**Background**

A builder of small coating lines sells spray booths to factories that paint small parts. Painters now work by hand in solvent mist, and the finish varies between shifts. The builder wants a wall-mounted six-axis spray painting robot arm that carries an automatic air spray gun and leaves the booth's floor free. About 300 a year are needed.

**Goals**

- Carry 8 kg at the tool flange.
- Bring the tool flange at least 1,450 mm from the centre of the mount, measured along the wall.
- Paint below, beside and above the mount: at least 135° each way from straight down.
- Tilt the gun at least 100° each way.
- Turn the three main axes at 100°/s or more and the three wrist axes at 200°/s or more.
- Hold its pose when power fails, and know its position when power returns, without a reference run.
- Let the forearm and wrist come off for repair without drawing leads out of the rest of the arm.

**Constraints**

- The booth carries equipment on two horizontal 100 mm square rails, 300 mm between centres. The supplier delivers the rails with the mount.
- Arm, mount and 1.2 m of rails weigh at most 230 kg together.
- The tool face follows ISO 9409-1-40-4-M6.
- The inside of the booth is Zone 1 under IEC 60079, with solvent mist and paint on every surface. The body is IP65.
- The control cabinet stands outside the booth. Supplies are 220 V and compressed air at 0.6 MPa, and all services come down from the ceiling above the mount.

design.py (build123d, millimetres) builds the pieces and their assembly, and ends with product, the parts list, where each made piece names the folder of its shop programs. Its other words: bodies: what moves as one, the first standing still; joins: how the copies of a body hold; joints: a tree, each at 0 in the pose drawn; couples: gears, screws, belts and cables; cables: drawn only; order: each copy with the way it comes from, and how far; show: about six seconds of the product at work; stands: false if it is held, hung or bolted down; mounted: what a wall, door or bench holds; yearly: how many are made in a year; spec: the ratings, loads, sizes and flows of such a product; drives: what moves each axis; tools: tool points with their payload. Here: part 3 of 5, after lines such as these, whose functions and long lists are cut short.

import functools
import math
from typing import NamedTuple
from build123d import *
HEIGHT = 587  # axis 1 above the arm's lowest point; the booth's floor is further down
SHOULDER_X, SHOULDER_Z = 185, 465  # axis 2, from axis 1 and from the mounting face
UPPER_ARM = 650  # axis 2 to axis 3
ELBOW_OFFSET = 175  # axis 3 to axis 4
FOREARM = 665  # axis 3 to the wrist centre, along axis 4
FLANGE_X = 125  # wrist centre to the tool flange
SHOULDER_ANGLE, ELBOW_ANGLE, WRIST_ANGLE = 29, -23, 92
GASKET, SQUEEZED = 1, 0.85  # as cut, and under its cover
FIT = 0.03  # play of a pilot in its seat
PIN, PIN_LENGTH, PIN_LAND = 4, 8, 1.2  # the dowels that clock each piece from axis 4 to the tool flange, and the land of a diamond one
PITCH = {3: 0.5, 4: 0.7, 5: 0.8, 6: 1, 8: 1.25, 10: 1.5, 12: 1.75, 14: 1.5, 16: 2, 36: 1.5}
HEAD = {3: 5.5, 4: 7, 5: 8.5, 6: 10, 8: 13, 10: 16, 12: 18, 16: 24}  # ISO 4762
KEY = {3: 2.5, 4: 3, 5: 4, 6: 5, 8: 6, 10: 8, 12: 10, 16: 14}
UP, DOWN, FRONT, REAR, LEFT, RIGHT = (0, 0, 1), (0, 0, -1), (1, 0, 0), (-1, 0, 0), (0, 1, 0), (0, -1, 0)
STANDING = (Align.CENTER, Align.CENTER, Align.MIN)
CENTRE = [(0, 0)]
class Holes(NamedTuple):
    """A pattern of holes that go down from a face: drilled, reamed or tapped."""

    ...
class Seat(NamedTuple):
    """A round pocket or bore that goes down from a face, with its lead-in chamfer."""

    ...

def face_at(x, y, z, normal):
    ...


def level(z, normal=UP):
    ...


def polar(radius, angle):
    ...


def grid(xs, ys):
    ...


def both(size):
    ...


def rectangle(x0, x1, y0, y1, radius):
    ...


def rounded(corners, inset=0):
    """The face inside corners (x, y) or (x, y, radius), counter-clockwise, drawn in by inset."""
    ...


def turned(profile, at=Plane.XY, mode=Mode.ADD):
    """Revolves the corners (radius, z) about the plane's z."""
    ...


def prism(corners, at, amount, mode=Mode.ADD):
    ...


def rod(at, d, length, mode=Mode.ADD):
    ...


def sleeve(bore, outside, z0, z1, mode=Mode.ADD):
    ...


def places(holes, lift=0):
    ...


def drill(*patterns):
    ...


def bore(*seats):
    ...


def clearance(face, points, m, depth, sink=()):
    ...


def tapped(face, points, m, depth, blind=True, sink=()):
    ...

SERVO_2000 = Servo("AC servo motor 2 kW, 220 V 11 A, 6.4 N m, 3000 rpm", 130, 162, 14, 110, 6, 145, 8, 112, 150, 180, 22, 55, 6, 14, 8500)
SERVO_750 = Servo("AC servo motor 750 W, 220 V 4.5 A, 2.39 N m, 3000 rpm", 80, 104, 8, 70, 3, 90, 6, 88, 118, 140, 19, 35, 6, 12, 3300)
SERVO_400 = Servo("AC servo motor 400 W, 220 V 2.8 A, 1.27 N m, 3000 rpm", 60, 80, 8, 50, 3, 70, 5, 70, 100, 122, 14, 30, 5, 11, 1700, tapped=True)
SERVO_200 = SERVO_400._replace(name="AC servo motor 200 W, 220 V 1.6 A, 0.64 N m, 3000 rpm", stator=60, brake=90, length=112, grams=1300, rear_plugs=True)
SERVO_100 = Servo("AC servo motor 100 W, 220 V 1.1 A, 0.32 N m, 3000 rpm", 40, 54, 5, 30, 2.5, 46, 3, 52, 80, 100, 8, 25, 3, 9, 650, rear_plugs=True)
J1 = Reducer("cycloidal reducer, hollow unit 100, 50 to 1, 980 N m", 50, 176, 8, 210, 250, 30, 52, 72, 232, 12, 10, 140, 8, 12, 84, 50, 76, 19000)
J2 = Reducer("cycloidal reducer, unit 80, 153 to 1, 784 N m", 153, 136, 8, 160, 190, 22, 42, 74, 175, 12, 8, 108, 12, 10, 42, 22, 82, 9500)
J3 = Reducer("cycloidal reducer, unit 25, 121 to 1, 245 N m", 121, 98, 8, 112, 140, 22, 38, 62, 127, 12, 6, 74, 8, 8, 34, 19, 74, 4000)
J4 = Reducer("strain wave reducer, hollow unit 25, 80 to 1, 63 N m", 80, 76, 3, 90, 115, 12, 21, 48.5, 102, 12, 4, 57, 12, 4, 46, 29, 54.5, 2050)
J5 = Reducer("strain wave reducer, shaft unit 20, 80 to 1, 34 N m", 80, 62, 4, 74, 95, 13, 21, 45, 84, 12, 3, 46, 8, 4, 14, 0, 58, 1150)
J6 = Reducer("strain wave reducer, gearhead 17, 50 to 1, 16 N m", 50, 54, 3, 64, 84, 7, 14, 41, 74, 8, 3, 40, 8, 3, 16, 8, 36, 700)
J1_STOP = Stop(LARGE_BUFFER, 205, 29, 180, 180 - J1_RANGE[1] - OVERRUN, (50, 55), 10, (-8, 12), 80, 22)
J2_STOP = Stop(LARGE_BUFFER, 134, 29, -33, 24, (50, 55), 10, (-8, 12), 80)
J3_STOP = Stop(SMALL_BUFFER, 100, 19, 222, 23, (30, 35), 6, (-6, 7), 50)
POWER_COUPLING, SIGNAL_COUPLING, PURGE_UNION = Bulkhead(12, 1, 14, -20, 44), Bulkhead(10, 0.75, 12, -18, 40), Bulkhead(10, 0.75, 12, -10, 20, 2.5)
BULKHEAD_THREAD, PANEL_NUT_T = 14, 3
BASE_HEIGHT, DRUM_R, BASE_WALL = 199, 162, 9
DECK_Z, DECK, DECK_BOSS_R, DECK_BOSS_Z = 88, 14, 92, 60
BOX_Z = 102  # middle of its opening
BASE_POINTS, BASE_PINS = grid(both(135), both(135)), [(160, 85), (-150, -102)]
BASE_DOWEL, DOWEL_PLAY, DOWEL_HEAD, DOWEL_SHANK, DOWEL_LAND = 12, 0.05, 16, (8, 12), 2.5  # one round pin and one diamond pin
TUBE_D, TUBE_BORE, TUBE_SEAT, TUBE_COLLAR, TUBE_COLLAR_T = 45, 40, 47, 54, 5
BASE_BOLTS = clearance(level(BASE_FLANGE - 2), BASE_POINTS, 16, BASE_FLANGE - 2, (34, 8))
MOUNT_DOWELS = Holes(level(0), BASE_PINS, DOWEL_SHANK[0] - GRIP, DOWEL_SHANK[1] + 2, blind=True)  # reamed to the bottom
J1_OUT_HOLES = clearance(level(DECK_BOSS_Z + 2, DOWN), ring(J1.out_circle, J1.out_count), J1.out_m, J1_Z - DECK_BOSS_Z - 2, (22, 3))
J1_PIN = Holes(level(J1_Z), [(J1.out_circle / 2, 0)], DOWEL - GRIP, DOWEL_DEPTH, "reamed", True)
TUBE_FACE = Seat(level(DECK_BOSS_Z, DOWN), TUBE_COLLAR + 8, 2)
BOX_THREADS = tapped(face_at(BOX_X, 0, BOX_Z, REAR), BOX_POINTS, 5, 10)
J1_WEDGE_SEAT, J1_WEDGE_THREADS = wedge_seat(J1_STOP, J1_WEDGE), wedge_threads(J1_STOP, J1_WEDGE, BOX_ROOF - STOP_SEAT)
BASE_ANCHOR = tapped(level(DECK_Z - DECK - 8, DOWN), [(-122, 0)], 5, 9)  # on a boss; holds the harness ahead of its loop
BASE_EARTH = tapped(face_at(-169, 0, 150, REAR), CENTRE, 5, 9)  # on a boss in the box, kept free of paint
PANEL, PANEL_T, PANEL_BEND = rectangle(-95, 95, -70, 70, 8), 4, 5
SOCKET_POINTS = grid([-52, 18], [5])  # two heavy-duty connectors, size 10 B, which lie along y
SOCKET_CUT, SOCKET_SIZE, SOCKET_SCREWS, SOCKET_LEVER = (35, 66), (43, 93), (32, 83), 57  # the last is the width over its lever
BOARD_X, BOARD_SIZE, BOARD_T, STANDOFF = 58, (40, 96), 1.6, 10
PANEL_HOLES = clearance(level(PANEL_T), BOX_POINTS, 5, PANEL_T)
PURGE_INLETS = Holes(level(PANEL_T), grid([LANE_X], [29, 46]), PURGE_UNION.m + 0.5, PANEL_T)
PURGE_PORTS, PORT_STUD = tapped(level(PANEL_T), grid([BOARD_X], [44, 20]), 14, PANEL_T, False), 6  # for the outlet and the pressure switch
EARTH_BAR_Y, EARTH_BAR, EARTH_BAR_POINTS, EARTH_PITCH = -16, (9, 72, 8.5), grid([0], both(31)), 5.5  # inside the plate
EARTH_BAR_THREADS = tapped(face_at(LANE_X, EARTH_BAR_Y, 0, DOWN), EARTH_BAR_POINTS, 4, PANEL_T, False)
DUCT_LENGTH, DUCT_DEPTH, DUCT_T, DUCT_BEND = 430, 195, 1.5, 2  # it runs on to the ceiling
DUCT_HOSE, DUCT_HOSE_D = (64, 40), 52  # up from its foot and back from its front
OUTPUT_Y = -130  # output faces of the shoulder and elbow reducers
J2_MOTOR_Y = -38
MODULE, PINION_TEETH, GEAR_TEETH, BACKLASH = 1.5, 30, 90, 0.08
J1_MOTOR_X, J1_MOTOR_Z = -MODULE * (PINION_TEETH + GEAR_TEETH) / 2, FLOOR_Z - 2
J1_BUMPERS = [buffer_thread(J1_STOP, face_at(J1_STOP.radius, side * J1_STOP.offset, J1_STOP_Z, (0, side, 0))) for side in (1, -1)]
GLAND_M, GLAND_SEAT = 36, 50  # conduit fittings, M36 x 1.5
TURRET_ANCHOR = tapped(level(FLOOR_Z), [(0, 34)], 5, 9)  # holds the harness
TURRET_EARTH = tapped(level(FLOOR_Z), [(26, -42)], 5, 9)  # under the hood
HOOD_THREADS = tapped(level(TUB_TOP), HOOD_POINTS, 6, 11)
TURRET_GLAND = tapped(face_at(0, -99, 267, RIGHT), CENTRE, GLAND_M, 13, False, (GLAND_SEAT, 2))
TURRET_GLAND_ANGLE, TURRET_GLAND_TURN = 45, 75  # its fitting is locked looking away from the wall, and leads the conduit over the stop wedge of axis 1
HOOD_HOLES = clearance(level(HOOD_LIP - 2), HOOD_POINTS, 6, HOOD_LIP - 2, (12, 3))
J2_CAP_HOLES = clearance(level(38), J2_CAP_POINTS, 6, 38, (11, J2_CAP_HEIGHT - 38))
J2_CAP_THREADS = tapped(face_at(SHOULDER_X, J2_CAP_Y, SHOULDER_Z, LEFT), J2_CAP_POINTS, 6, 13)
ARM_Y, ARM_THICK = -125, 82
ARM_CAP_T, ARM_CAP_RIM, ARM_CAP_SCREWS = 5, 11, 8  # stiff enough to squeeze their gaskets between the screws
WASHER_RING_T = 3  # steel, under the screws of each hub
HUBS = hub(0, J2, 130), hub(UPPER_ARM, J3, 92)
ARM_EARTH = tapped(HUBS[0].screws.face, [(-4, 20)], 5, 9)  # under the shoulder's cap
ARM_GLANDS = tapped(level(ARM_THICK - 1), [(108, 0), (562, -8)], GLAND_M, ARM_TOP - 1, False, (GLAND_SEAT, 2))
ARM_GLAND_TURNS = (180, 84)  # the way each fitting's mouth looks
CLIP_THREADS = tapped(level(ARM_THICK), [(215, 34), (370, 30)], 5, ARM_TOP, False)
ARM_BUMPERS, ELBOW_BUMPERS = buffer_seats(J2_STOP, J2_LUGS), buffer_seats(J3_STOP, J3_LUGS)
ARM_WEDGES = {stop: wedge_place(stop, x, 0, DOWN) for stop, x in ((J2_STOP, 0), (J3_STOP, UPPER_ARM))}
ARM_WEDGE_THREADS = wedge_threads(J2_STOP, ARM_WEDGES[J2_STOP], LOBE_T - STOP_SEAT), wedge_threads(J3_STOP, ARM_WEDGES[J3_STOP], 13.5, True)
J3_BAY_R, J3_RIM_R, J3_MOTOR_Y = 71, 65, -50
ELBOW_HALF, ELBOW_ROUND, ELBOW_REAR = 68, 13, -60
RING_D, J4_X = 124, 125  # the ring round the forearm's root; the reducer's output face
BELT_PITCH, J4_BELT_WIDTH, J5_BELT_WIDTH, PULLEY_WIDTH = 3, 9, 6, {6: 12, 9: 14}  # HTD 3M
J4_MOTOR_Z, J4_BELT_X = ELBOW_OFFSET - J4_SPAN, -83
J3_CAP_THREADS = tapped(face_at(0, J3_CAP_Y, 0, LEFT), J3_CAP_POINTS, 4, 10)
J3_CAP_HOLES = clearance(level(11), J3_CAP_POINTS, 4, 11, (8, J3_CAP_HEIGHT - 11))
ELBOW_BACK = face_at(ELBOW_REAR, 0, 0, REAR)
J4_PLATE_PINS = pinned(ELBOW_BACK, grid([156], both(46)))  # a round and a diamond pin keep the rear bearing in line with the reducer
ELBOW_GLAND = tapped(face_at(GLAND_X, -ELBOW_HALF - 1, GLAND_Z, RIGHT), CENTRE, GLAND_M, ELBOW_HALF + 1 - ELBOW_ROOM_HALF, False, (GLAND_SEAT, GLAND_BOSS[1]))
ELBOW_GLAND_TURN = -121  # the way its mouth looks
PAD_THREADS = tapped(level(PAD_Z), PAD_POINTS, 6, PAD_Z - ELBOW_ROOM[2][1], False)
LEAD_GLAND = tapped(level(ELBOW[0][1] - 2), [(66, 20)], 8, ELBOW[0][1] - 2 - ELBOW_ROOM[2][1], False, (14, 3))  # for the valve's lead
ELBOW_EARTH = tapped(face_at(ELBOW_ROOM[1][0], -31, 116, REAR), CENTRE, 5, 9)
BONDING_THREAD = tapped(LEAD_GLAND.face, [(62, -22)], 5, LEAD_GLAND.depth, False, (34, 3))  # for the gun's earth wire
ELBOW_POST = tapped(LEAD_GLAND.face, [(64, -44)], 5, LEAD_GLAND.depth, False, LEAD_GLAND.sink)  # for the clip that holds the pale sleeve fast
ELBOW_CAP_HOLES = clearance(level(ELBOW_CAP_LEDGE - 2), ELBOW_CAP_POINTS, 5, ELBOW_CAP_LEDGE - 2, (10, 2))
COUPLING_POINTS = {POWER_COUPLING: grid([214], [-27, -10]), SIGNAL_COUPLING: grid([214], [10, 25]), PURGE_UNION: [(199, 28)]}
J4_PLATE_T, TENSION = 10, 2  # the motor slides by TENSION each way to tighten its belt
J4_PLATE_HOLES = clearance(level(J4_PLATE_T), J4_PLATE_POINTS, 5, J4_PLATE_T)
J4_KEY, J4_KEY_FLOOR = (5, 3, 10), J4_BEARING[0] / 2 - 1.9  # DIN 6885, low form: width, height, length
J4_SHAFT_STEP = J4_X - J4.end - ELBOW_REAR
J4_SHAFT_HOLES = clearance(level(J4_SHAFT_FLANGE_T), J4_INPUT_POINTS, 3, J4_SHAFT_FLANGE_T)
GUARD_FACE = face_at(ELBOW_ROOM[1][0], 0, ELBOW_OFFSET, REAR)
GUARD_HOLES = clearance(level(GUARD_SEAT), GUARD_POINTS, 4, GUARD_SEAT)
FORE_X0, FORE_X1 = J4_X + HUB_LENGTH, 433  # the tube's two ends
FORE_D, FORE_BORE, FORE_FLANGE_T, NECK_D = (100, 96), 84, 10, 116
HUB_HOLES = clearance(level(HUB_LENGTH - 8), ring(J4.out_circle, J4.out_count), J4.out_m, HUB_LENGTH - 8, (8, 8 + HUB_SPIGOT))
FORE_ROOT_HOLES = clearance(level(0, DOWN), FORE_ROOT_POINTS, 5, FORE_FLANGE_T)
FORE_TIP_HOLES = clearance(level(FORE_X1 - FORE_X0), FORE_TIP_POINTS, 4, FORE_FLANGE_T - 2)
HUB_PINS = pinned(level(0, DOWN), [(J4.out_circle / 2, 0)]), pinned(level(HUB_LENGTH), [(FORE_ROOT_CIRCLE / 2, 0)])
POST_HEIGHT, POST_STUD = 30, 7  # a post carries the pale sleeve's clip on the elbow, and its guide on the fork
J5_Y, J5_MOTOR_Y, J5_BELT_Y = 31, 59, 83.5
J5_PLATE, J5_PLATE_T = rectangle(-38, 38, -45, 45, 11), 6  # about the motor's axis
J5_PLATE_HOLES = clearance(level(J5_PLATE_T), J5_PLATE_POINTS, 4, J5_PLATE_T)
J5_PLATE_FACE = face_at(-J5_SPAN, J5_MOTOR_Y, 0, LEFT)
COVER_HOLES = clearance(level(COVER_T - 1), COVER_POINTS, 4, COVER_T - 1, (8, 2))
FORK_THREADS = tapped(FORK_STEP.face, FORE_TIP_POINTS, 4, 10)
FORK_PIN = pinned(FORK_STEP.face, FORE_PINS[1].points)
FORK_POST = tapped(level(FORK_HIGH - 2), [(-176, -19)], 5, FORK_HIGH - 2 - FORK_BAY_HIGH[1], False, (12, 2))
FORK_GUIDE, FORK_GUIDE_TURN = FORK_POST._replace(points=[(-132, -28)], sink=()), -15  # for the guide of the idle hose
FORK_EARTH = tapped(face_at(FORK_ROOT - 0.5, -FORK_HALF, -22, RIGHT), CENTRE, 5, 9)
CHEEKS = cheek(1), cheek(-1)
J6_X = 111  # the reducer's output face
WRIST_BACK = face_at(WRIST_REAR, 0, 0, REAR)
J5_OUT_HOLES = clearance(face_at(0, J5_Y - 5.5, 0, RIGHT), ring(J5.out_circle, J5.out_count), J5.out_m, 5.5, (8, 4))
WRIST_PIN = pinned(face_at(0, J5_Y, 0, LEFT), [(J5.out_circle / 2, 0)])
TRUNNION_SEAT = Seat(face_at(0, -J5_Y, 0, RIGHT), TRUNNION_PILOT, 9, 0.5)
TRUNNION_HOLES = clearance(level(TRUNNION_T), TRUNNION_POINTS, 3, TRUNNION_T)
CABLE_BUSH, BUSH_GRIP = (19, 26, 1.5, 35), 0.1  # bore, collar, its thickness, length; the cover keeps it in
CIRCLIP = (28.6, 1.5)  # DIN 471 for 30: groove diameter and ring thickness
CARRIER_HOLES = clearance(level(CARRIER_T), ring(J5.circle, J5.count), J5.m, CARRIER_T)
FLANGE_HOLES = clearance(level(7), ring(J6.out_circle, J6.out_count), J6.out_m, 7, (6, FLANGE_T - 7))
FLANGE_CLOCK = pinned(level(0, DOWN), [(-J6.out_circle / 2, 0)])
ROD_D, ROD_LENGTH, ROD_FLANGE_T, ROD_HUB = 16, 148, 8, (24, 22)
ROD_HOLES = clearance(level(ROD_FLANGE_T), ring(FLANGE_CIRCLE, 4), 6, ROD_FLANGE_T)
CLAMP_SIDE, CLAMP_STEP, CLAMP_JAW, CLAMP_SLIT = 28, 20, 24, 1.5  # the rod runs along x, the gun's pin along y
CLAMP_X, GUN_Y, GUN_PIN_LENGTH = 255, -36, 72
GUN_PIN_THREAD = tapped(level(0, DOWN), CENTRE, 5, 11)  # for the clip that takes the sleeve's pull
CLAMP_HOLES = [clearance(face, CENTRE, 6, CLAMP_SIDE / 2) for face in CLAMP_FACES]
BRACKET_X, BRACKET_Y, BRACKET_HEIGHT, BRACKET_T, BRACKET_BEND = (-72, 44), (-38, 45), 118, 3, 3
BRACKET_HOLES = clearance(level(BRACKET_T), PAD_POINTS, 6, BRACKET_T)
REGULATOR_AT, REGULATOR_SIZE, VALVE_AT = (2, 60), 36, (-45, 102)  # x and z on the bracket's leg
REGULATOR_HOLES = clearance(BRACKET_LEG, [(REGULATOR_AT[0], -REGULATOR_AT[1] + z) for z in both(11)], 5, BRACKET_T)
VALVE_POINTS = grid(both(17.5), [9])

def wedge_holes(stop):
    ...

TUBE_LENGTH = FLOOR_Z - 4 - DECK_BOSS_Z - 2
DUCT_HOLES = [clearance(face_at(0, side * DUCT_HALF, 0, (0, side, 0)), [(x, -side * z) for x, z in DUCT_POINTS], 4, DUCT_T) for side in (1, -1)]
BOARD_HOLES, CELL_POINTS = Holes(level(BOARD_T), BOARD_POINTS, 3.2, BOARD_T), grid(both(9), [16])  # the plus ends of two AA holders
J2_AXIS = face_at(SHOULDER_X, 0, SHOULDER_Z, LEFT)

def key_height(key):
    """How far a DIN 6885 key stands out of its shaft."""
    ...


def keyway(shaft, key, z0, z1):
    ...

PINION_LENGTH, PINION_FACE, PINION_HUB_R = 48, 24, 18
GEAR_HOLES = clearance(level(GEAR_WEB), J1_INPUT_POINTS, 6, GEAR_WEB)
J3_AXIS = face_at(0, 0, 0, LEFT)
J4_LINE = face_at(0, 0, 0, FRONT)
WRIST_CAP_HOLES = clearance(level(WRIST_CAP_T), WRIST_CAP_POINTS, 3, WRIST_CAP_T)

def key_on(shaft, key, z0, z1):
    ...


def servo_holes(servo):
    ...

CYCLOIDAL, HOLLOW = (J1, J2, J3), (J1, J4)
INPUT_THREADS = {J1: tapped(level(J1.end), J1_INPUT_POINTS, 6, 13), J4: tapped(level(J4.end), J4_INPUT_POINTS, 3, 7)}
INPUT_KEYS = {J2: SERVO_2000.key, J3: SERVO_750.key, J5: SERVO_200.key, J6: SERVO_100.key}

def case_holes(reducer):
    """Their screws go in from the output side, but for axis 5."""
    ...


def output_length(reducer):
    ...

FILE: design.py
def make_reducer_input(reducer):
    start = output_length(reducer) + 0.1
    with BuildPart() as shaft:
        sleeve(reducer.bore, reducer.shaft - FIT * (reducer is J5), start, reducer.end)
        if reducer in HOLLOW:
            drill(INPUT_THREADS[reducer])
        elif reducer.bore:
            keyway(reducer.bore, INPUT_KEYS[reducer], start, reducer.end)
        else:
            key_on(reducer.shaft, INPUT_KEYS[reducer], reducer.length + 2, reducer.end - 1)
    return shaft.part


def make_o_ring(bore, cord):
    with BuildPart() as o_ring:
        Torus((bore + cord) / 2, cord / 2)
    return o_ring.part


BELT_BACK, BELT_LAND, BELT_TOOTH = 0.8, 0.38, [(-1.1, 0), (-0.6, 1.15), (0.6, 1.15), (1.1, 0)]
PULLEY_GROOVE, SET_SCREW = [(-1.2, 0), (-0.8, 1.25), (0.8, 1.25), (1.2, 0)], 6


def pitch_radius(teeth):
    return teeth * BELT_PITCH / (2 * math.pi)


def make_belt(teeth, pulley, width):
    """Round two equal pulleys, the first at the origin and the second on x."""
    r, span = pitch_radius(pulley), (teeth - pulley) * BELT_PITCH / 2

    def along(s, depth):
        half, s = divmod(s % (teeth * BELT_PITCH), teeth * BELT_PITCH / 2)
        x, y = polar(r - depth, math.degrees(max(s - span, 0) / r) - 90)
        x += min(s, span) - span / 2
        return span / 2 + (-x if half else x), -y if half else y

    with BuildPart() as belt:
        back = rounded(rectangle(-r - BELT_BACK, span + r + BELT_BACK, *both(r + BELT_BACK), r + BELT_BACK)).outer_wire()
        inside = Wire.make_polygon([along(k * BELT_PITCH + s, BELT_LAND + depth) for k in range(teeth) for s, depth in BELT_TOOTH])
        extrude(Pos(0, 0, -width / 2) * Face(back, [inside]), width, dir=UP)
    return belt.part


def set_screw_hole(teeth, seat):
    return tapped(face_at(pitch_radius(teeth), 0, 0, FRONT), CENTRE, 4, pitch_radius(teeth) - seat, False)


def make_pulley(teeth, width, shaft, key, flanged=False):
    """Its set screw lies on x, over the key. The driven one is plain, so that the belt slides on."""
    tip, half = pitch_radius(teeth) - BELT_LAND, PULLEY_WIDTH[width] / 2
    face = width / 2 + 1 if flanged else half
    with BuildPart() as pulley:
        rim = [polar(tip - depth, 360 * (k + s / BELT_PITCH) / teeth - 90) for k in range(teeth) for s, depth in PULLEY_GROOVE]
        extrude(Pos(0, 0, -face) * Face(Wire.make_polygon(rim)), 2 * face, dir=UP)
        for z in (-half, face) * flanged:
            rod(level(z), 2 * tip + 4, half - face)
        rod(level(-half), shaft, 2 * half, Mode.SUBTRACT)
        keyway(shaft, key, -half, half)
        drill(set_screw_hole(teeth, shaft / 2 - 0.5))
    return pulley.part


# ================================================================ standard parts
def hexagon(across, z0, z1, mode=Mode.ADD):
    with BuildSketch(Plane.XY.offset(z0)) as section:
        RegularPolygon(across / 2, 6, major_radius=False)
    extrude(section.sketch, z1 - z0, mode=mode)


BUTTON = {3: (5.7, 1.65, 2), 4: (7.6, 2.2, 2.5), 5: (9.5, 2.75, 3)}  # ISO 7380: head, height, key


@functools.cache
def make_screw(standard, m, length):
    tip = 0.65 * PITCH[m]
    shank = [(0, -length), (m / 2 - tip, -length), (m / 2, tip - length), (m / 2, 0)]
    with BuildPart() as screw:
        if standard == "ISO4762":
            turned([*shank, (HEAD[m] / 2, 0), (HEAD[m] / 2, 0.9 * m), (HEAD[m] / 2 - 0.1 * m, m), (0, m)])
            hexagon(KEY[m], 0.45 * m, m, Mode.SUBTRACT)
        elif standard == "ISO7380":
            head, height, key = BUTTON[m]
            turned([*shank, (head / 2, 0), (head / 2, 0.15 * height), (0.36 * head, 0.75 * height), (0.2 * head, height), (0, height)])
            hexagon(key, 0.4 * height, height, Mode.SUBTRACT)
        else:
            turned([*shank, (0, 0)])
            hexagon(m / 2, -m / 2, 0, Mode.SUBTRACT)
    return screw.part


def make_ring(bore, outside, height):
    """A washer, or one ring of a bearing."""
    with BuildPart() as piece:
        sleeve(bore, outside, 0, height)
    return piece.part


def bearing_rings(size, race):
    return make_ring(size[0], race, size[2]), make_ring(race + 0.1, size[1], size[2])


def make_dowel(d, length):
    with BuildPart() as pin:
        turned([(0, 0), (0.4 * d, 0), (d / 2, 0.1 * d), (d / 2, length - 0.1 * d), (0.4 * d, length), (0, length)])
    return pin.part


def make_locating_pin(hole, head, shank, length, land=0):
    """Its shank points down. A diamond one bears only on two lands, toward y, and is pressed in with its x on the line to the other fit, so that the pitch may stray."""
    r, lead = (hole - DOWEL_PLAY) / 2, hole / 6
    with BuildPart() as pin:
        turned([(0, 0), (r, 0), (r, head - 2.5 * lead), (r - lead, head), (0, head)])
        if land:
            flank = [(land / 2, -r), (r - lead / 2, 0), (land / 2, r)]
            prism(flank + [(-x, -y) for x, y in flank], Plane.XY, head, Mode.INTERSECT)
        turned([(0, -length), (shank / 2 - 0.5, -length), (shank / 2, 1 - length), (shank / 2, 0), (0, 0)])
    return pin.part


def make_key(width, height, length):
    with BuildPart() as key:
        with BuildSketch():
            SlotOverall(length - FIT, width - FIT)
        extrude(amount=height)
    return key.part


def make_cable_bush(size, seat):
    """Its mouth is rounded for the leads."""
    (inside, collar, t, length), r = size, (seat + BUSH_GRIP) / 2
    with BuildPart() as bush:
        turned([(inside / 2, t, (collar - inside) / 2 - 0.5), (inside / 2, -length, 1), (r - 0.5, -length), (r, 1 - length), (r, 0), (collar / 2, 0), (collar / 2, t)])
    return bush.part


def make_shaft_seal(shaft, outside, width):
    r, room = shaft / 2, (outside - shaft) / 2
    case = [(r + a * room, b * width) for a, b in [(0.93, 0), (1, 0.1), (1, 0.9), (0.93, 1), (0.72, 1), (0.72, 0.28)]]
    lip = [(r + a * width, b * width) for a, b in [(0.3, 0.28), (0.4, 0.66), (0.3, 0.95), (0.23, 0.95), (0, 0.72), (0.22, 0)]]
    with BuildPart() as seal:
        turned(case + lip)
    return seal.part


def make_circlip():
    inner, width, lug, gap = CIRCLIP[0] / 2, 3.5, 5, 4.2
    with BuildPart() as clip:
        with BuildSketch() as outline:
            with Locations((0, 0.2 * width)):
                Circle(inner + 0.8 * width)
            Rectangle(gap + 8, inner + lug, align=(Align.CENTER, Align.MAX))
            Circle(inner + lug, mode=Mode.INTERSECT)
            Circle(inner, mode=Mode.SUBTRACT)
            Rectangle(gap, 2 * inner, align=(Align.CENTER, Align.MAX), mode=Mode.SUBTRACT)
            with Locations(*grid(both(gap), [-inner - 1.8])):
                Circle(1, mode=Mode.SUBTRACT)
        extrude(outline.sketch, CIRCLIP[1])
    return clip.part


PLUG_LENGTH = 10


def make_grease_plug():
    with BuildPart() as plug:
        turned([(0, -PLUG_LENGTH), (4.2, -PLUG_LENGTH), (5, 1 - PLUG_LENGTH), (5, 0), (7.5, 0), (7.5, 3), (0, 3)])
        hexagon(5, -2, 3, Mode.SUBTRACT)
    return plug.part


def make_bumper(buffer):
    with BuildPart() as bumper:
        turned([(0, -buffer.stud), (buffer.m / 2, -buffer.stud), (buffer.m / 2, 0), (buffer.d / 2, 0), (buffer.d / 2, buffer.height, 3), (0, buffer.height)])
    return bumper.part


def make_lock_nut():
    """ISO 10511 M3."""
    with BuildPart() as nut:
        hexagon(5.5, 0, 2.4)
        turned([(0, 2.4), (2.6, 2.4), (2.6, 3.6), (2.2, 4), (0, 4)])
        rod(Plane.XY, 3, 4, Mode.SUBTRACT)
    return nut.part


RING_T, RING_BARREL, BARREL_LENGTH = 0.8, face_at(6.5, 0, 2, FRONT), 5


def make_earth_ring():
    """Its wire leaves along +x."""
    with BuildPart() as terminal:
        rod(Plane.XY, 9.5, RING_T)
        prism(rectangle(0, 7.5, -1.7, 1.7, 1), Plane.XY, RING_T)
        rod(RING_BARREL, 3.9, BARREL_LENGTH)
        rod(Plane.XY, 5.3, RING_T, Mode.SUBTRACT)
    return terminal.part


EARTH_BAR_HOLES = clearance(level(EARTH_BAR[2]), EARTH_BAR_POINTS, 4, EARTH_BAR[2])
EARTH_WAYS = Holes(level(EARTH_BAR[2]), [(0, EARTH_PITCH * (k - 4.5)) for k in range(10)], 3.5, 5)


def make_earth_bar():
    """It stands on a foot at each end.."""
    with BuildPart() as bar:
        Box(*EARTH_BAR, align=STANDING)
        Box(EARTH_BAR[0], EARTH_BAR[1] - 20, 1.5, align=STANDING, mode=Mode.SUBTRACT)
        drill(EARTH_BAR_HOLES, EARTH_WAYS)
    return bar.part


STANDOFF_THREAD = tapped(level(STANDOFF), CENTRE, 3, 6, False)
POST_THREAD = tapped(level(POST_HEIGHT), CENTRE, 5, 11, False)


def make_standoff(across, thread, stud):
    with BuildPart() as standoff:
        hexagon(across, 0, thread.face.origin.Z)
        rod(level(-stud), thread.d, stud)
        drill(thread)
    return standoff.part


# ================================================================ connectors, conduit and hose fittings
SOCKET_T, SOCKET_DEPTH = 4, 18
SOCKET_HOLES = clearance(level(SOCKET_T), grid(*(both(s / 2) for s in SOCKET_SCREWS)), 4, SOCKET_T)


def make_socket():
    """A bulkhead housing with its keyed insert, which reaches through the plate, and its locking lever, which lies open toward -y.."""
    (width, length), (cut_width, cut_length), side, grip = SOCKET_SIZE, SOCKET_CUT, SOCKET_LEVER / 2, -SOCKET_SIZE[1] / 2 - 14
    with BuildPart() as socket:
        prism(rectangle(*both(width / 2), *both(length / 2), 4), Plane.XY, SOCKET_T)
        prism(rectangle(*both(width / 2), *both(cut_length / 2 + 3), 5), level(SOCKET_T), 24)
        prism(rectangle(*both(cut_width / 2 - 0.5), *both(cut_length / 2 - 1), 3), level(0, DOWN), SOCKET_DEPTH)
        rod(face_at(-side, 0, 20, FRONT), 8, SOCKET_LEVER)
        prism([(-16, -30, 2), (16, -30, 2), (16, 24), (10, 30), (-16, 30, 2)], level(SOCKET_T + 10), 14, Mode.SUBTRACT)
        inside = [(side - 4, 8), (side - 4, grip + 6, 2), (4 - side, grip + 6, 2), (4 - side, 8)]
        prism([(-side, 8), (-side, grip, 6), (side, grip, 6), (side, 8), *inside], level(14), 12)
        drill(SOCKET_HOLES)
    return socket.part


def make_bulkhead(unit):
    """A union, or a socket with its keyed push-pull plug in it.."""
    r, way = unit.m / 2, unit.bore / 2
    with BuildPart() as body:
        hexagon(unit.across, -PANEL_NUT_T, 0)
        front = [(r, BULKHEAD_THREAD), (r - 1.5, BULKHEAD_THREAD), (r - 1.5, BULKHEAD_THREAD + 1), (r - 0.2, BULKHEAD_THREAD + 1), (r - 0.2, unit.front - 3), (r - 1.5, unit.front)]
        turned([(0, unit.back), (r - 1, unit.back), (r, unit.back + 1), *front, (0, unit.front)])
        if way:
            rod(level(unit.back), unit.bore, unit.front - unit.back, Mode.SUBTRACT)
    return body.part


def make_panel_nut(unit):
    with BuildPart() as nut:
        hexagon(unit.across, 0, PANEL_NUT_T)
        rod(Plane.XY, unit.m, PANEL_NUT_T, Mode.SUBTRACT)
    return nut.part


OUTLET_D, OUTLET_HEIGHT, SWITCH_HEIGHT = 12, 24, 42


def port_foot():
    rod(level(-PORT_STUD), PURGE_PORTS.d, PORT_STUD)
    hexagon(17, 0, 8)


def make_purge_outlet():
    with BuildPart() as outlet:
        port_foot()
        rod(level(8), OUTLET_D + 5, OUTLET_HEIGHT - 8)
        bore(Seat(level(OUTLET_HEIGHT), OUTLET_D, 12), Seat(level(OUTLET_HEIGHT), OUTLET_D - 3, OUTLET_HEIGHT + PORT_STUD))
    return outlet.part


def make_purge_switch():
    """Its port looks into the base; its own lead goes up the duct."""
    with BuildPart() as switch:
        port_foot()
        turned([(0, 8), (10, 8), (10, SWITCH_HEIGHT - 8, 2), (5, SWITCH_HEIGHT - 8), (5, SWITCH_HEIGHT, 1), (0, SWITCH_HEIGHT)])
        bore(Seat(level(-PORT_STUD, DOWN), 4, PORT_STUD))
    return switch.part


LEAD_D, LEAD_THREAD = 4, 6


def make_lead_gland():
    """Seals and holds the valve's lead.."""
    with BuildPart() as gland:
        turned([(0, -LEAD_THREAD), (LEAD_GLAND.d / 2, -LEAD_THREAD), (LEAD_GLAND.d / 2, 6), (5, 6), (5, 15, 2), (0, 15)])
        for z0, z1 in ((0, 4.5), (6, 11)):
            hexagon(11, z0, z1)
        rod(level(-LEAD_THREAD), LEAD_D, 15 + LEAD_THREAD, Mode.SUBTRACT)
    return gland.part


CONDUIT_D, GLAND_BORE, GLAND_THREAD, GLAND_D, GLAND_COLLAR = 34, 30, 8, 42, 7
ELBOW_BEND, ELBOW_RUN = 26, 20


def gland_foot():
    sleeve(GLAND_BORE, GLAND_M, -GLAND_THREAD, 0)
    hexagon(GLAND_D, 0, GLAND_COLLAR)
    rod(Plane.XY, GLAND_BORE, GLAND_COLLAR, Mode.SUBTRACT)


def conduit_socket(at, length):
    """The conduit clicks into its last 10 mm."""
    r, pipe = GLAND_D / 2, CONDUIT_D / 2 + 0.2
    turned([(GLAND_BORE / 2, 0), (r - 1.5, 0), (r - 1.5, length - 16), (r + 1, length - 14), (r + 1, length, 2), (pipe, length), (pipe, length - 10), (GLAND_BORE / 2, length - 10)], at)


def bend_end(angle):
    """Where a fitting's bend ends and its socket begins."""
    return Plane(Pos(ELBOW_BEND, 0, GLAND_COLLAR) * Rot(0, angle, 0) * Pos(-ELBOW_BEND, 0))


def make_conduit_elbow(angle=90):
    """It bends toward +x."""
    with BuildPart() as elbow:
        gland_foot()
        with BuildSketch(level(GLAND_COLLAR)) as section:
            Circle(GLAND_D / 2 - 1.5)
            Circle(GLAND_BORE / 2, mode=Mode.SUBTRACT)
        revolve(section.sketch, Axis((ELBOW_BEND, 0, GLAND_COLLAR), LEFT), angle)
        conduit_socket(bend_end(angle), ELBOW_RUN)
    return elbow.part


def make_grommet():
    r, lip = DUCT_HOSE_D / 2, 4
    with BuildPart() as grommet:
        turned([(r - lip, -DUCT_T - 3), (r + lip, -DUCT_T - 3, 2), (r + lip, -DUCT_T), (r, -DUCT_T), (r, 0), (r + lip, 0), (r + lip, 3, 2), (r - lip, 3)])
    return grommet.part


ANCHOR_T, ANCHOR_EYE = 3, (-12, 0, 10)
ANCHOR_HOLE = clearance(level(ANCHOR_T), CENTRE, 5, ANCHOR_T)


def make_tie_anchor():
    """Its screw stands at the origin."""
    x, _, z = ANCHOR_EYE
    with BuildPart() as anchor:
        prism(rectangle(x - 3, 5.5, -5, 5, 2), Plane.XY, ANCHOR_T)
        prism(rectangle(x - 3, x + 3, -4, 4, 1), Plane.XY, z + 3)
        with Locations(ANCHOR_EYE):
            Box(3.4, 8, 3.4, mode=Mode.SUBTRACT)
        drill(ANCHOR_HOLE)
    return anchor.part


class Holder(NamedTuple):
    """A clip or a guide ring. Its screw stands at the origin; the hose runs along x, at +y."""

    bore: float
    wall: float
    reach: float
    mouth: float = 0  # radius


HOSE_D, SPARE_D, HOLDER_WIDTH, HOLDER_FOOT = 24, 14, 14, 3
CLIP, SLEEVE_GUIDE, HOSE_GUIDE = Holder(HOSE_D - 1, 1.5, 20), Holder(HOSE_D + 8, 4, 26, 3.5), Holder(SPARE_D + 4, 3, 18, 2.5)  # a clip grips, a guide lets slide


def eye_of(holder):
    return Pos(0, holder.reach, holder.bore / 2 + holder.wall)


def make_hose_holder(holder):
    r, half, axis = holder.bore / 2, HOLDER_WIDTH / 2, Plane(eye_of(holder) * Location(Plane.YZ))
    mouth = [holder.mouth] * bool(holder.mouth)
    with BuildPart() as piece:
        with Locations((0, -half, 0)):
            Box(HOLDER_WIDTH, holder.reach + half, HOLDER_FOOT, align=(Align.CENTER, Align.MIN, Align.MIN))
        rod(axis.offset(-half), holder.bore + holder.wall, HOLDER_WIDTH, Mode.SUBTRACT)
        turned([(r, -half, *mouth), (r + holder.wall, -half), (r + holder.wall, half), (r, half, *mouth)], axis)
        drill(clearance(level(HOLDER_FOOT), CENTRE, 5, HOLDER_FOOT))
    return piece.part


def make_hose_plug():
    """Its barb points down, into the hose."""
    with BuildPart() as plug:
        turned([(0, -14), (3.5, -14), (4.5, -9), (4, -9), (4, 0), (SPARE_D / 2 + 1, 0), (SPARE_D / 2 + 1, 5, 2), (0, 5)])
    return plug.part


# ================================================================ paint controls and gun
FITTING = 18  # length of a push-in fitting


def push_in(at, tube):
    """A push-in fitting, as it comes on its unit."""
    r = tube / 2
    turned([(0, -1), (r + 3, -1), (r + 3, 7), (r + 2, 7), (r + 2, FITTING - 3), (r + 1, FITTING - 3), (r + 1, FITTING - 1.5), (r + 2.5, FITTING - 1.5), (r + 2.5, FITTING), (r, FITTING), (r, FITTING - 6), (0, FITTING - 6)], at)


VALVE_BODY = (44, 27, 18)
VALVE_HOLES = Holes(level(VALVE_BODY[2]), VALVE_POINTS, 3.3, VALVE_BODY[2])
VALVE_PORTS = face_at(-8, -VALVE_BODY[1] / 2, VALVE_BODY[2] / 2, RIGHT), face_at(0, VALVE_BODY[1] / 2, VALVE_BODY[2] / 2, LEFT)
VALVE_LEAD = face_at(68, 27, VALVE_BODY[2] / 2, FRONT)


def make_trigger_valve():
    with BuildPart() as valve:
        Box(*VALVE_BODY, align=STANDING)
        fillet(valve.edges().filter_by(Axis.X), 1)
        for port in VALVE_PORTS:
            push_in(port, 6)
        rod(face_at(8, -VALVE_BODY[1] / 2, VALVE_BODY[2] / 2, RIGHT), 11, 9)  # silencer
        prism([(VALVE_BODY[0] / 2, -13, 1), (60, -13, 1), (60, 38, 1), (35, 38, 1), (35, 13), (VALVE_BODY[0] / 2, 13, 1)], level(0.5), VALVE_BODY[2] - 1)  # coil and plug
        rod(VALVE_LEAD.offset(-8), 13, 8)
        rod(face_at(60, 0, VALVE_BODY[2] / 2, FRONT), 12, 4)
        drill(VALVE_HOLES)
    return valve.part


REGULATOR_THREADS = tapped(level(0, DOWN), grid([0], both(11)), 5, 9)
REGULATOR_PORTS = face_at(-REGULATOR_SIZE / 2, 0, REGULATOR_SIZE / 2, REAR), face_at(0, 0, REGULATOR_SIZE, UP)


def make_regulator():
    """Its back lies on z = 0; the spring's bonnet and the locked setting screw look along +x."""
    half = REGULATOR_SIZE / 2
    with BuildPart() as regulator:
        Box(REGULATOR_SIZE, REGULATOR_SIZE, REGULATOR_SIZE, align=STANDING)
        chamfer(regulator.edges().filter_by(Axis.X), 2)
        turned([(0, 0), (half - 1, 0), (half - 1, 12), (half - 4, 15), (half - 4, 32), (half + 3, 32), (half + 3, 44, 2), (0, 44)], face_at(half, 0, half, FRONT))
        for port in REGULATOR_PORTS:
            push_in(port, 8)
        drill(REGULATOR_THREADS)
    return regulator.part


GUN_BODY, GUN_HALF, GUN_AXIS = rectangle(-26, 42, -38, 16, 5), 18, -20  # about its pin; the needle lies at z = GUN_AXIS
GUN_NOZZLE = 84
GUN_LINE = face_at(0, 0, GUN_AXIS, FRONT)
GUN_PORTS = face_at(30, 0, GUN_BODY[2][1], UP), face_at(-16, -9, GUN_BODY[2][1], UP), face_at(-16, 9, GUN_BODY[2][1], UP)  # paint, atomising air, piston air
GUN_LOCK = tapped(level(GUN_BODY[2][1]), CENTRE, 6, GUN_BODY[2][1] - ROD_D / 2 + 1, False)
GUN_EARTH = tapped(face_at(20, -GUN_HALF, -24, RIGHT), CENTRE, 5, 9)


def make_gun_body():
    with BuildPart() as gun:
        extrude(Plane.XZ * rounded(GUN_BODY), GUN_HALF, both=True)
        chamfer(gun.faces().filter_by(Plane.XZ).edges(), 2)
        turned([(0, -62), (7, -62, 1), (7, -50), (4, -50), (4, -46), (17, -46, 4), (17, -20), (0, -20)], GUN_LINE)  # piston cap and needle knob
        turned([(0, 40), (15, 40), (15, 54), (0, 54)], GUN_LINE)
        for x in (2, 26):  # fan and atomising valves
            turned([(0, -1), (4, -1), (4, 6), (7, 6), (7, 16, 1), (0, 16)], face_at(x, 0, GUN_BODY[0][1], DOWN))
        for port, tube in zip(GUN_PORTS, (8, 8, 6)):
            push_in(port, tube)
        drill(Holes(face_at(0, GUN_HALF, 0, LEFT), CENTRE, ROD_D, 2 * GUN_HALF), GUN_LOCK, GUN_EARTH)
    return gun.part


def make_air_cap():
    with BuildPart() as cap:
        turned([(0, 54), (19, 54), (19, 68), (14, 72), (4, 73), (2, 76), (0, 76)], GUN_LINE)
        for side in (1, -1):  # the horns that flatten the spray
            horn = [(70, 7), (GUN_NOZZLE, 11, 1), (GUN_NOZZLE, 15, 1), (68, 17)]
            extrude(Plane.XZ * rounded([(x, GUN_AXIS + side * z, *r) for x, z, *r in horn[::side]]), 5, both=True)
    return cap.part


# ================================================================ where the links stand
BASE = TURRET = Location(Plane((0, 0, HEIGHT), x_dir=DOWN, z_dir=RIGHT))  # the wall is at +y
SHOULDER = TURRET * Pos(SHOULDER_X, 0, SHOULDER_Z) * Rot(0, -SHOULDER_ANGLE, 0)
ARM = SHOULDER * Location(Plane((0, ARM_Y, 0), x_dir=UP, z_dir=RIGHT))
ELBOW_AT = SHOULDER * Pos(0, 0, UPPER_ARM) * Rot(0, -ELBOW_ANGLE, 0)
FORE = ELBOW_AT * Pos(0, 0, ELBOW_OFFSET)
FORK = FORE * Pos(FOREARM, 0, 0)
WRIST = FORK * Rot(0, WRIST_ANGLE, 0)


def on(frame, plane, lift=0):
    return frame * Location(plane) * Pos(0, 0, lift)


def at_holes(frame, holes, lift=0):
    return [frame * place for place in places(holes, lift)]


PANEL_AT = on(BASE, BOX_THREADS.face, SQUEEZED)
DUCT_AT = on(PANEL_AT, Plane((BASE_HEIGHT - BOX_Z, 0, 0), x_dir=UP, z_dir=REAR))
SOCKETS_AT = [PANEL_AT * Pos(x, y, PANEL_T) for x, y in SOCKET_POINTS]
BOARD_AT = on(PANEL_AT, face_at(BOARD_X, 0, -STANDOFF, DOWN))
EARTH_BAR_AT = on(PANEL_AT, EARTH_BAR_THREADS.face)
INLETS_AT = [place * Rot(180, 0, 0) for place in at_holes(PANEL_AT, PURGE_INLETS)]
OUTLET_AT, SWITCH_AT = at_holes(PANEL_AT, PURGE_PORTS)
CABLE_TUBE_AT = BASE * Pos(0, 0, DECK_BOSS_Z + TUBE_FACE.depth)
TUBE_BUSHES_AT = [on(CABLE_TUBE_AT, level(-TUBE_COLLAR_T, DOWN)), on(CABLE_TUBE_AT, level(TUBE_LENGTH))]
PIN_LINE = Vector(BASE_PINS[0]) - Vector(BASE_PINS[1])
BASE_PINS_AT = [place * Rot(0, 0, math.degrees(math.atan2(PIN_LINE.Y, PIN_LINE.X))) for place in at_holes(BASE, MOUNT_DOWELS)]
HOOD_AT = on(TURRET, HOOD_THREADS.face, SQUEEZED)
J2_CAP_AT = on(TURRET, J2_CAP_THREADS.face, SQUEEZED)
J3_CAP_AT = on(ELBOW_AT, J3_CAP_THREADS.face, SQUEEZED)
J4_PLATE_AT, GUARD_AT = on(ELBOW_AT, ELBOW_BACK), on(ELBOW_AT, GUARD_FACE)
COUPLINGS_AT = {unit: [J4_PLATE_AT * Pos(x, y) for x, y in points] for unit, points in COUPLING_POINTS.items()}
J5_PLATE_AT = on(FORK, J5_PLATE_FACE)
FORK_COVERS_AT = [on(FORK, features.cover.face, SQUEEZED) for features in CHEEKS]
CARRIER_AT = on(FORK, CHEEKS[1].pilot.face)
TRUNNION_AT = on(WRIST, TRUNNION_SEAT.face)
WRIST_CAP_AT = on(WRIST, WRIST_BACK, SQUEEZED)
HUB_AT, TUBE_AT = on(FORE, J4_LINE, J4_X), on(FORE, J4_LINE, FORE_X0)
FLANGE_AT, ROD_AT = on(WRIST, J4_LINE, J6_X), on(WRIST, J4_LINE, FLANGE_X)
CLAMP_AT = WRIST * Pos(CLAMP_X, 0, 0)
GUN_AT = CLAMP_AT * Pos(0, GUN_Y, CLAMP_STEP)
GUN_PIN_AT = on(GUN_AT, J3_AXIS, -GUN_HALF - 1)
BRACKET_AT = on(ELBOW_AT, PAD_THREADS.face)
REGULATOR_ON, VALVE_ON = (on(BRACKET_AT, face_at(x, BRACKET_Y[1] - BRACKET_T, z, RIGHT)) for x, z in (REGULATOR_AT, VALVE_AT))
GLANDS_AT = [on(TURRET, TURRET_GLAND.face) * Rot(0, 0, TURRET_GLAND_TURN), on(ELBOW_AT, ELBOW_GLAND.face) * Rot(0, 0, ELBOW_GLAND_TURN)]
ELBOWS_AT = [place * Rot(0, 0, turn) for place, turn in zip(at_holes(ARM, ARM_GLANDS), ARM_GLAND_TURNS)]
CLIPS_AT = at_holes(ARM, CLIP_THREADS)
POSTS_AT = at_holes(ELBOW_AT, ELBOW_POST) + at_holes(FORK, FORK_POST)
SLEEVE_CLIPS_AT = [POSTS_AT[0] * Pos(0, 0, POST_HEIGHT) * Rot(0, 0, 10), on(GUN_PIN_AT, GUN_PIN_THREAD.face) * Rot(0, 0, 40)]
SLEEVE_GUIDE_AT, HOSE_GUIDE_AT = POSTS_AT[1] * Pos(0, 0, POST_HEIGHT) * Rot(0, 0, -55), at_holes(FORK, FORK_GUIDE)[0] * Rot(0, 0, FORK_GUIDE_TURN)
EARTHS_AT = [on(BASE, BASE_EARTH.face) * Rot(0, 0, 180), *at_holes(ARM, ARM_EARTH), on(ELBOW_AT, ELBOW_EARTH.face) * Rot(0, 0, 180), on(FORK, FORK_EARTH.face) * Rot(0, 0, 180)]
EARTHS_AT += [at_holes(ELBOW_AT, BONDING_THREAD)[0] * Rot(0, 0, -125), on(GUN_AT, GUN_EARTH.face) * Rot(0, 0, 180)]  # the two ends of the gun's earth wire
EARTHS_AT += at_holes(TURRET, TURRET_EARTH)
ANCHORS_AT = [at_holes(BASE, BASE_ANCHOR)[0], at_holes(TURRET, TURRET_ANCHOR)[0] * Rot(0, 0, 90)]

BUMPERS = {"J1 bumper": (TURRET, J1_BUMPERS), "Arm bumper": (TURRET, ARM_BUMPERS), "Elbow bumper": (ELBOW_AT, ELBOW_BUMPERS)}
BUMPERS_AT = {name: [on(frame, thread.face) for thread in pair] for name, (frame, pair) in BUMPERS.items()}
WEDGES_AT = {J1_STOP: on(BASE, J1_WEDGE_THREADS.face)} | {stop: on(ARM, holes.face) for stop, holes in zip(ARM_WEDGES, ARM_WEDGE_THREADS)}
LEAD_GLAND_AT = at_holes(ELBOW_AT, LEAD_GLAND)[0]
SMALL_NUTS_AT = [place * Pos(0, 0, PANEL_T) for place in INLETS_AT] + [place * Pos(0, 0, J4_PLATE_T) for place in COUPLINGS_AT[SIGNAL_COUPLING] + COUPLINGS_AT[PURGE_UNION]]
PINS = {
    "J4 plate dowel": ("Elbow housing", ELBOW_AT, [J4_PLATE_PINS._replace(points=J4_PLATE_PINS.points[:1])]),
    "Hub dowel": ("Forearm hub", HUB_AT, HUB_PINS),
    "Fork dowel": ("Wrist fork", FORK, [FORK_PIN]),
    "Wrist dowel": ("Wrist body", WRIST, [WRIST_PIN]),
    "J6 dowel": ("Tool flange", FLANGE_AT, [FLANGE_CLOCK]),
}
DIAMOND_PINS = ("Hub dowel", "Wrist dowel", "J6 dowel")  # each stands beside a close pilot, with its lands facing across the radius
PINS_AT = {name: [place for holes in patterns for place in at_holes(frame, holes, 0 if name in DIAMOND_PINS else -PIN_LENGTH / 2)] for name, (_, frame, patterns) in PINS.items()}

# each reducer's case and output, each servo, and the belts
CASE_AT = {
    J1: on(TURRET, J1_PIN.face),
    J2: on(TURRET, J2_AXIS, OUTPUT_Y),
    J3: on(ELBOW_AT, J3_AXIS, OUTPUT_Y),
    J4: on(FORE, face_at(J4_X, 0, 0, REAR)),
    J5: on(FORK, J3_AXIS, J5_Y),
    J6: on(WRIST, face_at(J6_X, 0, 0, REAR)),
}
OUTPUT_AT = {**CASE_AT, J2: on(ARM, HUBS[0].pin.face), J3: on(ARM, HUBS[1].pin.face), J5: on(WRIST, J3_AXIS, J5_Y), J6: CASE_AT[J6] * Rot(0, 0, 180)}
SERVO = {J1: SERVO_2000, J2: SERVO_2000, J3: SERVO_750, J4: SERVO_400, J5: SERVO_200, J6: SERVO_100}
SERVO_AT = {
    J1: on(TURRET, face_at(J1_MOTOR_X, 0, J1_MOTOR_Z, DOWN)),
    J2: on(TURRET, face_at(SHOULDER_X, J2_MOTOR_Y, SHOULDER_Z, RIGHT)) * Rot(0, 0, -90),
    J3: on(ELBOW_AT, face_at(0, J3_MOTOR_Y, 0, RIGHT)) * Rot(0, 0, 90),
    J4: J4_PLATE_AT * Pos(J4_MOTOR_Z, 0, 0),
    J5: J5_PLATE_AT * Rot(0, 0, 180),
    J6: CASE_AT[J6] * Pos(0, 0, J6.length) * Rot(180, 0, 0) * Rot(0, 0, 90),
}
ROTOR_AT = {**SERVO_AT, J1: SERVO_AT[J1] * Rot(0, 0, 180 / PINION_TEETH), J2: SERVO_AT[J2] * Rot(0, 0, 90), J3: SERVO_AT[J3] * Rot(0, 0, -90), J4: SERVO_AT[J4] * Rot(0, 0, 90), J6: SERVO_AT[J6] * Rot(0, 0, -90)}
GEAR_AT = CASE_AT[J1] * Pos(0, 0, J1.end)
PINION_AT = ROTOR_AT[J1] * Pos(0, 0, SERVO_2000.spigot + 2 + PINION_LENGTH) * Rot(180, 0, 0)
J4_SHAFT_AT = CASE_AT[J4] * Pos(0, 0, J4.end)
J4_PULLEYS_AT = [place * Pos(0, 0, ELBOW_REAR - J4_BELT_X) for place in (ROTOR_AT[J4], J4_PLATE_AT * Pos(ELBOW_OFFSET, 0, 0))]
J5_PULLEYS_AT = [SERVO_AT[J5] * Pos(0, 0, J5_BELT_Y - J5_MOTOR_Y), CASE_AT[J5] * Pos(0, 0, J5_BELT_Y - J5_Y)]
J4_BEARING_AT = J4_SHAFT_AT * Pos(0, 0, J4_SHAFT_STEP)
BASE_WASHER, END_WASHER = (17, 30, 3), (6.6, 28, 3)


# ================================================================ screws
# All go in with thread locker, which also seals the threads that run through a wall.
class Screws(NamedTuple):
    body: str
    m: int
    length: float
    places: list
    standard: str = "ISO4762"


def case_screws(body, reducer, length):
    return Screws(body, reducer.m, length, at_holes(CASE_AT[reducer], case_holes(reducer)))


def servo_screws(body, reducer, length, plate=0):
    """From behind the flange, or through a motor plate into it."""
    servo = SERVO[reducer]
    return Screws(body, servo.m, length, at_holes(SERVO_AT[reducer], servo_holes(servo)._replace(face=level(plate) if plate else level(-servo.plate, DOWN))))


def wedge_screws(body, stop, length):
    return Screws(body, stop.m, length, at_holes(WEDGES_AT[stop], wedge_holes(stop)))


def set_screw(body, pulley, seat):
    return Screws(body, 4, SET_SCREW, [on(pulley, J4_LINE, seat + SET_SCREW)], "ISO4026")


KEY_TOP = SERVO_400.shaft / 2 + key_height(SERVO_400.key)
SCREWS = {
    "Base bolt": Screws("base", 16, 40, at_holes(BASE, BASE_BOLTS, BASE_WASHER[2])),
    "J1 output screw": Screws("base", J1.out_m, 45, at_holes(BASE, J1_OUT_HOLES)),
    "Connector plate screw": Screws("base", 5, 12, at_holes(PANEL_AT, PANEL_HOLES)),
    "Socket screw": Screws("base", 4, 8, [place for socket in SOCKETS_AT for place in at_holes(socket, SOCKET_HOLES)]),
    "Board screw": Screws("base", 3, 6, at_holes(BOARD_AT, BOARD_HOLES), "ISO7380"),
    "Earth bar screw": Screws("base", 4, 12, at_holes(EARTH_BAR_AT, EARTH_BAR_HOLES)),
    "Duct screw": Screws("base", 4, 6, [place for holes in DUCT_HOLES for place in at_holes(DUCT_AT, holes)], "ISO7380"),
    "Base earth screw": Screws("base", 5, 8, [EARTHS_AT[0] * Pos(0, 0, RING_T)]),
    "Base anchor screw": Screws("base", 5, 10, at_holes(ANCHORS_AT[0], ANCHOR_HOLE)),
    "J1 wedge screw": wedge_screws("base", J1_STOP, 60),
    "Turret anchor screw": Screws("turret", 5, 10, at_holes(ANCHORS_AT[1], ANCHOR_HOLE)),
    "Turret earth screw": Screws("turret", 5, 8, [EARTHS_AT[6] * Pos(0, 0, RING_T)]),
    "J1 case screw": case_screws("turret", J1, 40),
    "J1 motor screw": servo_screws("turret", J1, 25),
    "Hood screw": Screws("turret", 6, 16, at_holes(HOOD_AT, HOOD_HOLES)),
    "J2 case screw": case_screws("turret", J2, 40),
    "J2 motor screw": servo_screws("turret", J2, 25),
    "Shoulder cover screw": Screws("turret", 6, 50, at_holes(J2_CAP_AT, J2_CAP_HOLES)),
    "Centre gear screw": Screws("J1 gear", 6, 25, at_holes(GEAR_AT, GEAR_HOLES)),
    "Pinion screw": Screws("J1 rotor", 6, 20, [PINION_AT * Pos(0, 0, -END_WASHER[2]) * Rot(180, 0, 0)]),
    "J2 output screw": Screws("upper arm", 10, 35, at_holes(ARM, HUBS[0].screws, WASHER_RING_T)),
    "J3 output screw": Screws("upper arm", 8, 35, at_holes(ARM, HUBS[1].screws, WASHER_RING_T)),
    "J2 wedge screw": wedge_screws("upper arm", J2_STOP, 60),
    "J3 wedge screw": wedge_screws("upper arm", J3_STOP, 40),
    "Arm earth screw": Screws("upper arm", 5, 8, [EARTHS_AT[1] * Pos(0, 0, RING_T)]),
    "Hub cap screw": Screws("upper arm", 4, 12, [place for features in HUBS for place in at_holes(ARM, features.cap_threads, ARM_CAP_T + SQUEEZED)], "ISO7380"),
    "Hose clip screw": Screws("upper arm", 5, 12, at_holes(ARM, CLIP_THREADS, HOLDER_FOOT)),
    "J3 case screw": case_screws("elbow", J3, 30),
    "J3 motor screw": servo_screws("elbow", J3, 20),
    "Elbow side screw": Screws("elbow", 4, 20, at_holes(J3_CAP_AT, J3_CAP_HOLES)),
    "J4 case screw": case_screws("elbow", J4, 16),
    "Guard screw": Screws("elbow", 4, 12, at_holes(GUARD_AT, GUARD_HOLES)),
    "J4 motor screw": servo_screws("elbow", J4, 16, J4_PLATE_T),
    "J4 plate screw": Screws("elbow", 5, 20, at_holes(J4_PLATE_AT, J4_PLATE_HOLES)),
    "Elbow earth screw": Screws("elbow", 5, 8, [EARTHS_AT[2] * Pos(0, 0, RING_T)]),
    "Bonding screw": Screws("elbow", 5, 8, [EARTHS_AT[4] * Pos(0, 0, RING_T)], "ISO7380"),
    "Sleeve clip screw": Screws("elbow", 5, 12, [SLEEVE_CLIPS_AT[0] * Pos(0, 0, HOLDER_FOOT)], "ISO7380"),
    "Elbow rear screw": Screws("elbow", 5, 20, at_holes(J4_PLATE_AT, ELBOW_CAP_HOLES, SQUEEZED)),
    "Bracket screw": Screws("elbow", 6, 16, at_holes(BRACKET_AT, BRACKET_HOLES)),
    "Regulator screw": Screws("elbow", 5, 10, at_holes(BRACKET_AT, REGULATOR_HOLES)),
    "Valve screw": Screws("elbow", 3, 25, at_holes(VALVE_ON, VALVE_HOLES)),
    "Drive shaft screw": Screws("J4 shaft", 3, 10, at_holes(J4_SHAFT_AT, J4_SHAFT_HOLES)),
    "J4 shaft set screw": set_screw("J4 shaft", J4_PULLEYS_AT[1], J4_KEY_FLOOR + J4_KEY[1]),
    "J4 motor set screw": set_screw("J4 rotor", J4_PULLEYS_AT[0], KEY_TOP),
    "J4 output screw": Screws("forearm", 4, 20, at_holes(HUB_AT, HUB_HOLES)),
    "Forearm root screw": Screws("forearm", 5, 20, at_holes(TUBE_AT, FORE_ROOT_HOLES._replace(face=level(FORE_FLANGE_T)))),
    "Forearm tip screw": Screws("forearm", 4, 16, at_holes(FORK, FORK_THREADS, FORE_TIP_HOLES.depth)),
    "J5 case screw": case_screws("forearm", J5, 16),
    "J5 motor screw": servo_screws("forearm", J5, 12, J5_PLATE_T),
    "J5 plate screw": Screws("forearm", 4, 12, at_holes(J5_PLATE_AT, J5_PLATE_HOLES)),
    "Carrier screw": Screws("forearm", 3, 12, at_holes(CARRIER_AT, CARRIER_HOLES)),
    "Fork earth screw": Screws("forearm", 5, 8, [EARTHS_AT[3] * Pos(0, 0, RING_T)]),
    "Guide screw": Screws("forearm", 5, 10, [guide * Pos(0, 0, HOLDER_FOOT) for guide in (SLEEVE_GUIDE_AT, HOSE_GUIDE_AT)], "ISO7380"),
    "Fork cover screw": Screws("forearm", 4, 12, [place for lid in FORK_COVERS_AT for place in at_holes(lid, COVER_HOLES)], "ISO7380"),
    "J5 motor set screw": set_screw("J5 rotor", J5_PULLEYS_AT[0], KEY_TOP),
    "J5 input set screw": set_screw("J5 input", J5_PULLEYS_AT[1], KEY_TOP),
    "J5 output screw": Screws("wrist", 4, 12, at_holes(WRIST, J5_OUT_HOLES)),
    "Trunnion screw": Screws("wrist", 3, 10, at_holes(TRUNNION_AT, TRUNNION_HOLES)),
    "J6 case screw": case_screws("wrist", J6, 12),
    "J6 motor screw": servo_screws("wrist", J6, 10),
    "Wrist cap screw": Screws("wrist", 3, 12, at_holes(WRIST_CAP_AT, WRIST_CAP_HOLES), "ISO7380"),
    "J6 output screw": Screws("tool", 3, 12, at_holes(FLANGE_AT, FLANGE_HOLES)),
    "Gun rod screw": Screws("tool", 6, 20, at_holes(ROD_AT, ROD_HOLES)),
    "Clamp screw": Screws("tool", 6, 25, [place for holes in CLAMP_HOLES for place in at_holes(CLAMP_AT, holes)]),
    "Gun lock screw": Screws("tool", 6, 16, at_holes(GUN_AT, GUN_LOCK, 16 + ROD_D / 2 - FIT / 2 - GUN_BODY[2][1])),
    "Gun clip screw": Screws("tool", 5, 12, [SLEEVE_CLIPS_AT[1] * Pos(0, 0, HOLDER_FOOT)], "ISO7380"),
    "Gun earth screw": Screws("tool", 5, 8, [EARTHS_AT[5] * Pos(0, 0, RING_T)], "ISO7380"),
}


def screws(name):
    _, m, length, spots, standard = SCREWS[name]
    return [place * make_screw(standard, m, length) for place in spots]


# ================================================================ leads and hoses
WHITE, BLACK, RED, BLUE = "white plastic", "black plastic", "#e8574a plastic", "#4a8fd8 plastic"
FREE = 400  # a hose that hangs free bends as gently as its corners allow


def leg(body, frame, radius, *points):
    """Corners of a run that moves with a body, each with the bend radius that it has room for."""
    return [(body, (frame * Pos(point)).position, radius) for point in points]


def out_of(body, frame, start, length, radius=0):
    return leg(body, frame, radius, (0, 0, start), (0, 0, start + length))


def beside(corners, offset):
    """The same run, carried along at an offset that is square to its first straight; its bends keep their centres."""
    moved, points = [], [point for _, point, _ in corners]
    for k, (body, point, radius) in enumerate(corners):
        before = (point - points[k - 1] if k else points[1] - point).normalized()
        after = (points[k + 1] - point).normalized() if k + 1 < len(points) else before
        mitre, inward = (before + after).normalized(), after - before * after.dot(before)
        moved.append((body, point + offset - before * (offset.dot(mitre) / before.dot(mitre)), radius - offset.dot(inward) / max(inward.length, 0.01)))
        offset -= mitre * (2 * offset.dot(mitre))
    return moved


def abreast(run, frame, point):
    """A run beside another, at an offset that is given in a frame."""
    return beside(run, (frame * Pos(point)).position - frame.position)


def laid(diameters, radius, start=0):
    """Places for leads that lie side by side round a circle."""
    sizes = list(diameters.values())
    return {lead: polar(radius, start + 360 * (sum(sizes[:k]) + sizes[k] / 2) / sum(sizes)) for k, lead in enumerate(diameters)}


def cable(d, finish, corners):
    """Straights and arcs through the corners; no arc is tighter than its straights force it to be, or than 3.1 d."""
    points = [point for _, point, _ in corners]
    runs = [b - a for a, b in zip(points, points[1:])]
    turns = [0, *(math.radians(a.get_angle(b)) for a, b in zip(runs, runs[1:])), 0]
    room = [run.length / (math.tan(a / 2) + math.tan(b / 2) + 1e-9) for run, a, b in zip(runs, turns, turns[1:])]
    through = [(corners[0][0], points[0], runs[0].normalized())]
    for k, (body, point, most) in enumerate(corners[1:-1], 1):
        radius, before, after = min(max(most, 3.1 * d), room[k - 1], room[k]), runs[k - 1].normalized(), runs[k].normalized()
        start, inward, count = point - before * (radius * math.tan(turns[k] / 2)), after - before * after.dot(before), math.ceil(turns[k] / 0.5)
        for angle in [turns[k] * i / count for i in range(count + 1)] if turns[k] > 0.01 else []:
            at = start + before * (radius * math.sin(angle)) + inward.normalized() * (radius * (1 - math.cos(angle)))
            if (at - through[-1][1]).length > 1.5:
                through.append((body, at, before * math.cos(angle) + inward.normalized() * math.sin(angle)))
    through[len(through) - ((points[-1] - through[-1][1]).length < 1.5) :] = [(corners[-1][0], points[-1], runs[-1].normalized())]
    return {"d": d, "finish": finish, "through": [[body, [round(v, 2) for v in at], [round(v, 4) for v in along]] for body, at, along in through]}


# The conduits that carry the harness round the shoulder and the elbow.
# Both fittings of the elbow's swivel with it; with 360 mm between them it bends no tighter than three diameters over the range of axis 3
MOUTH_Z = GLAND_COLLAR + ELBOW_BEND
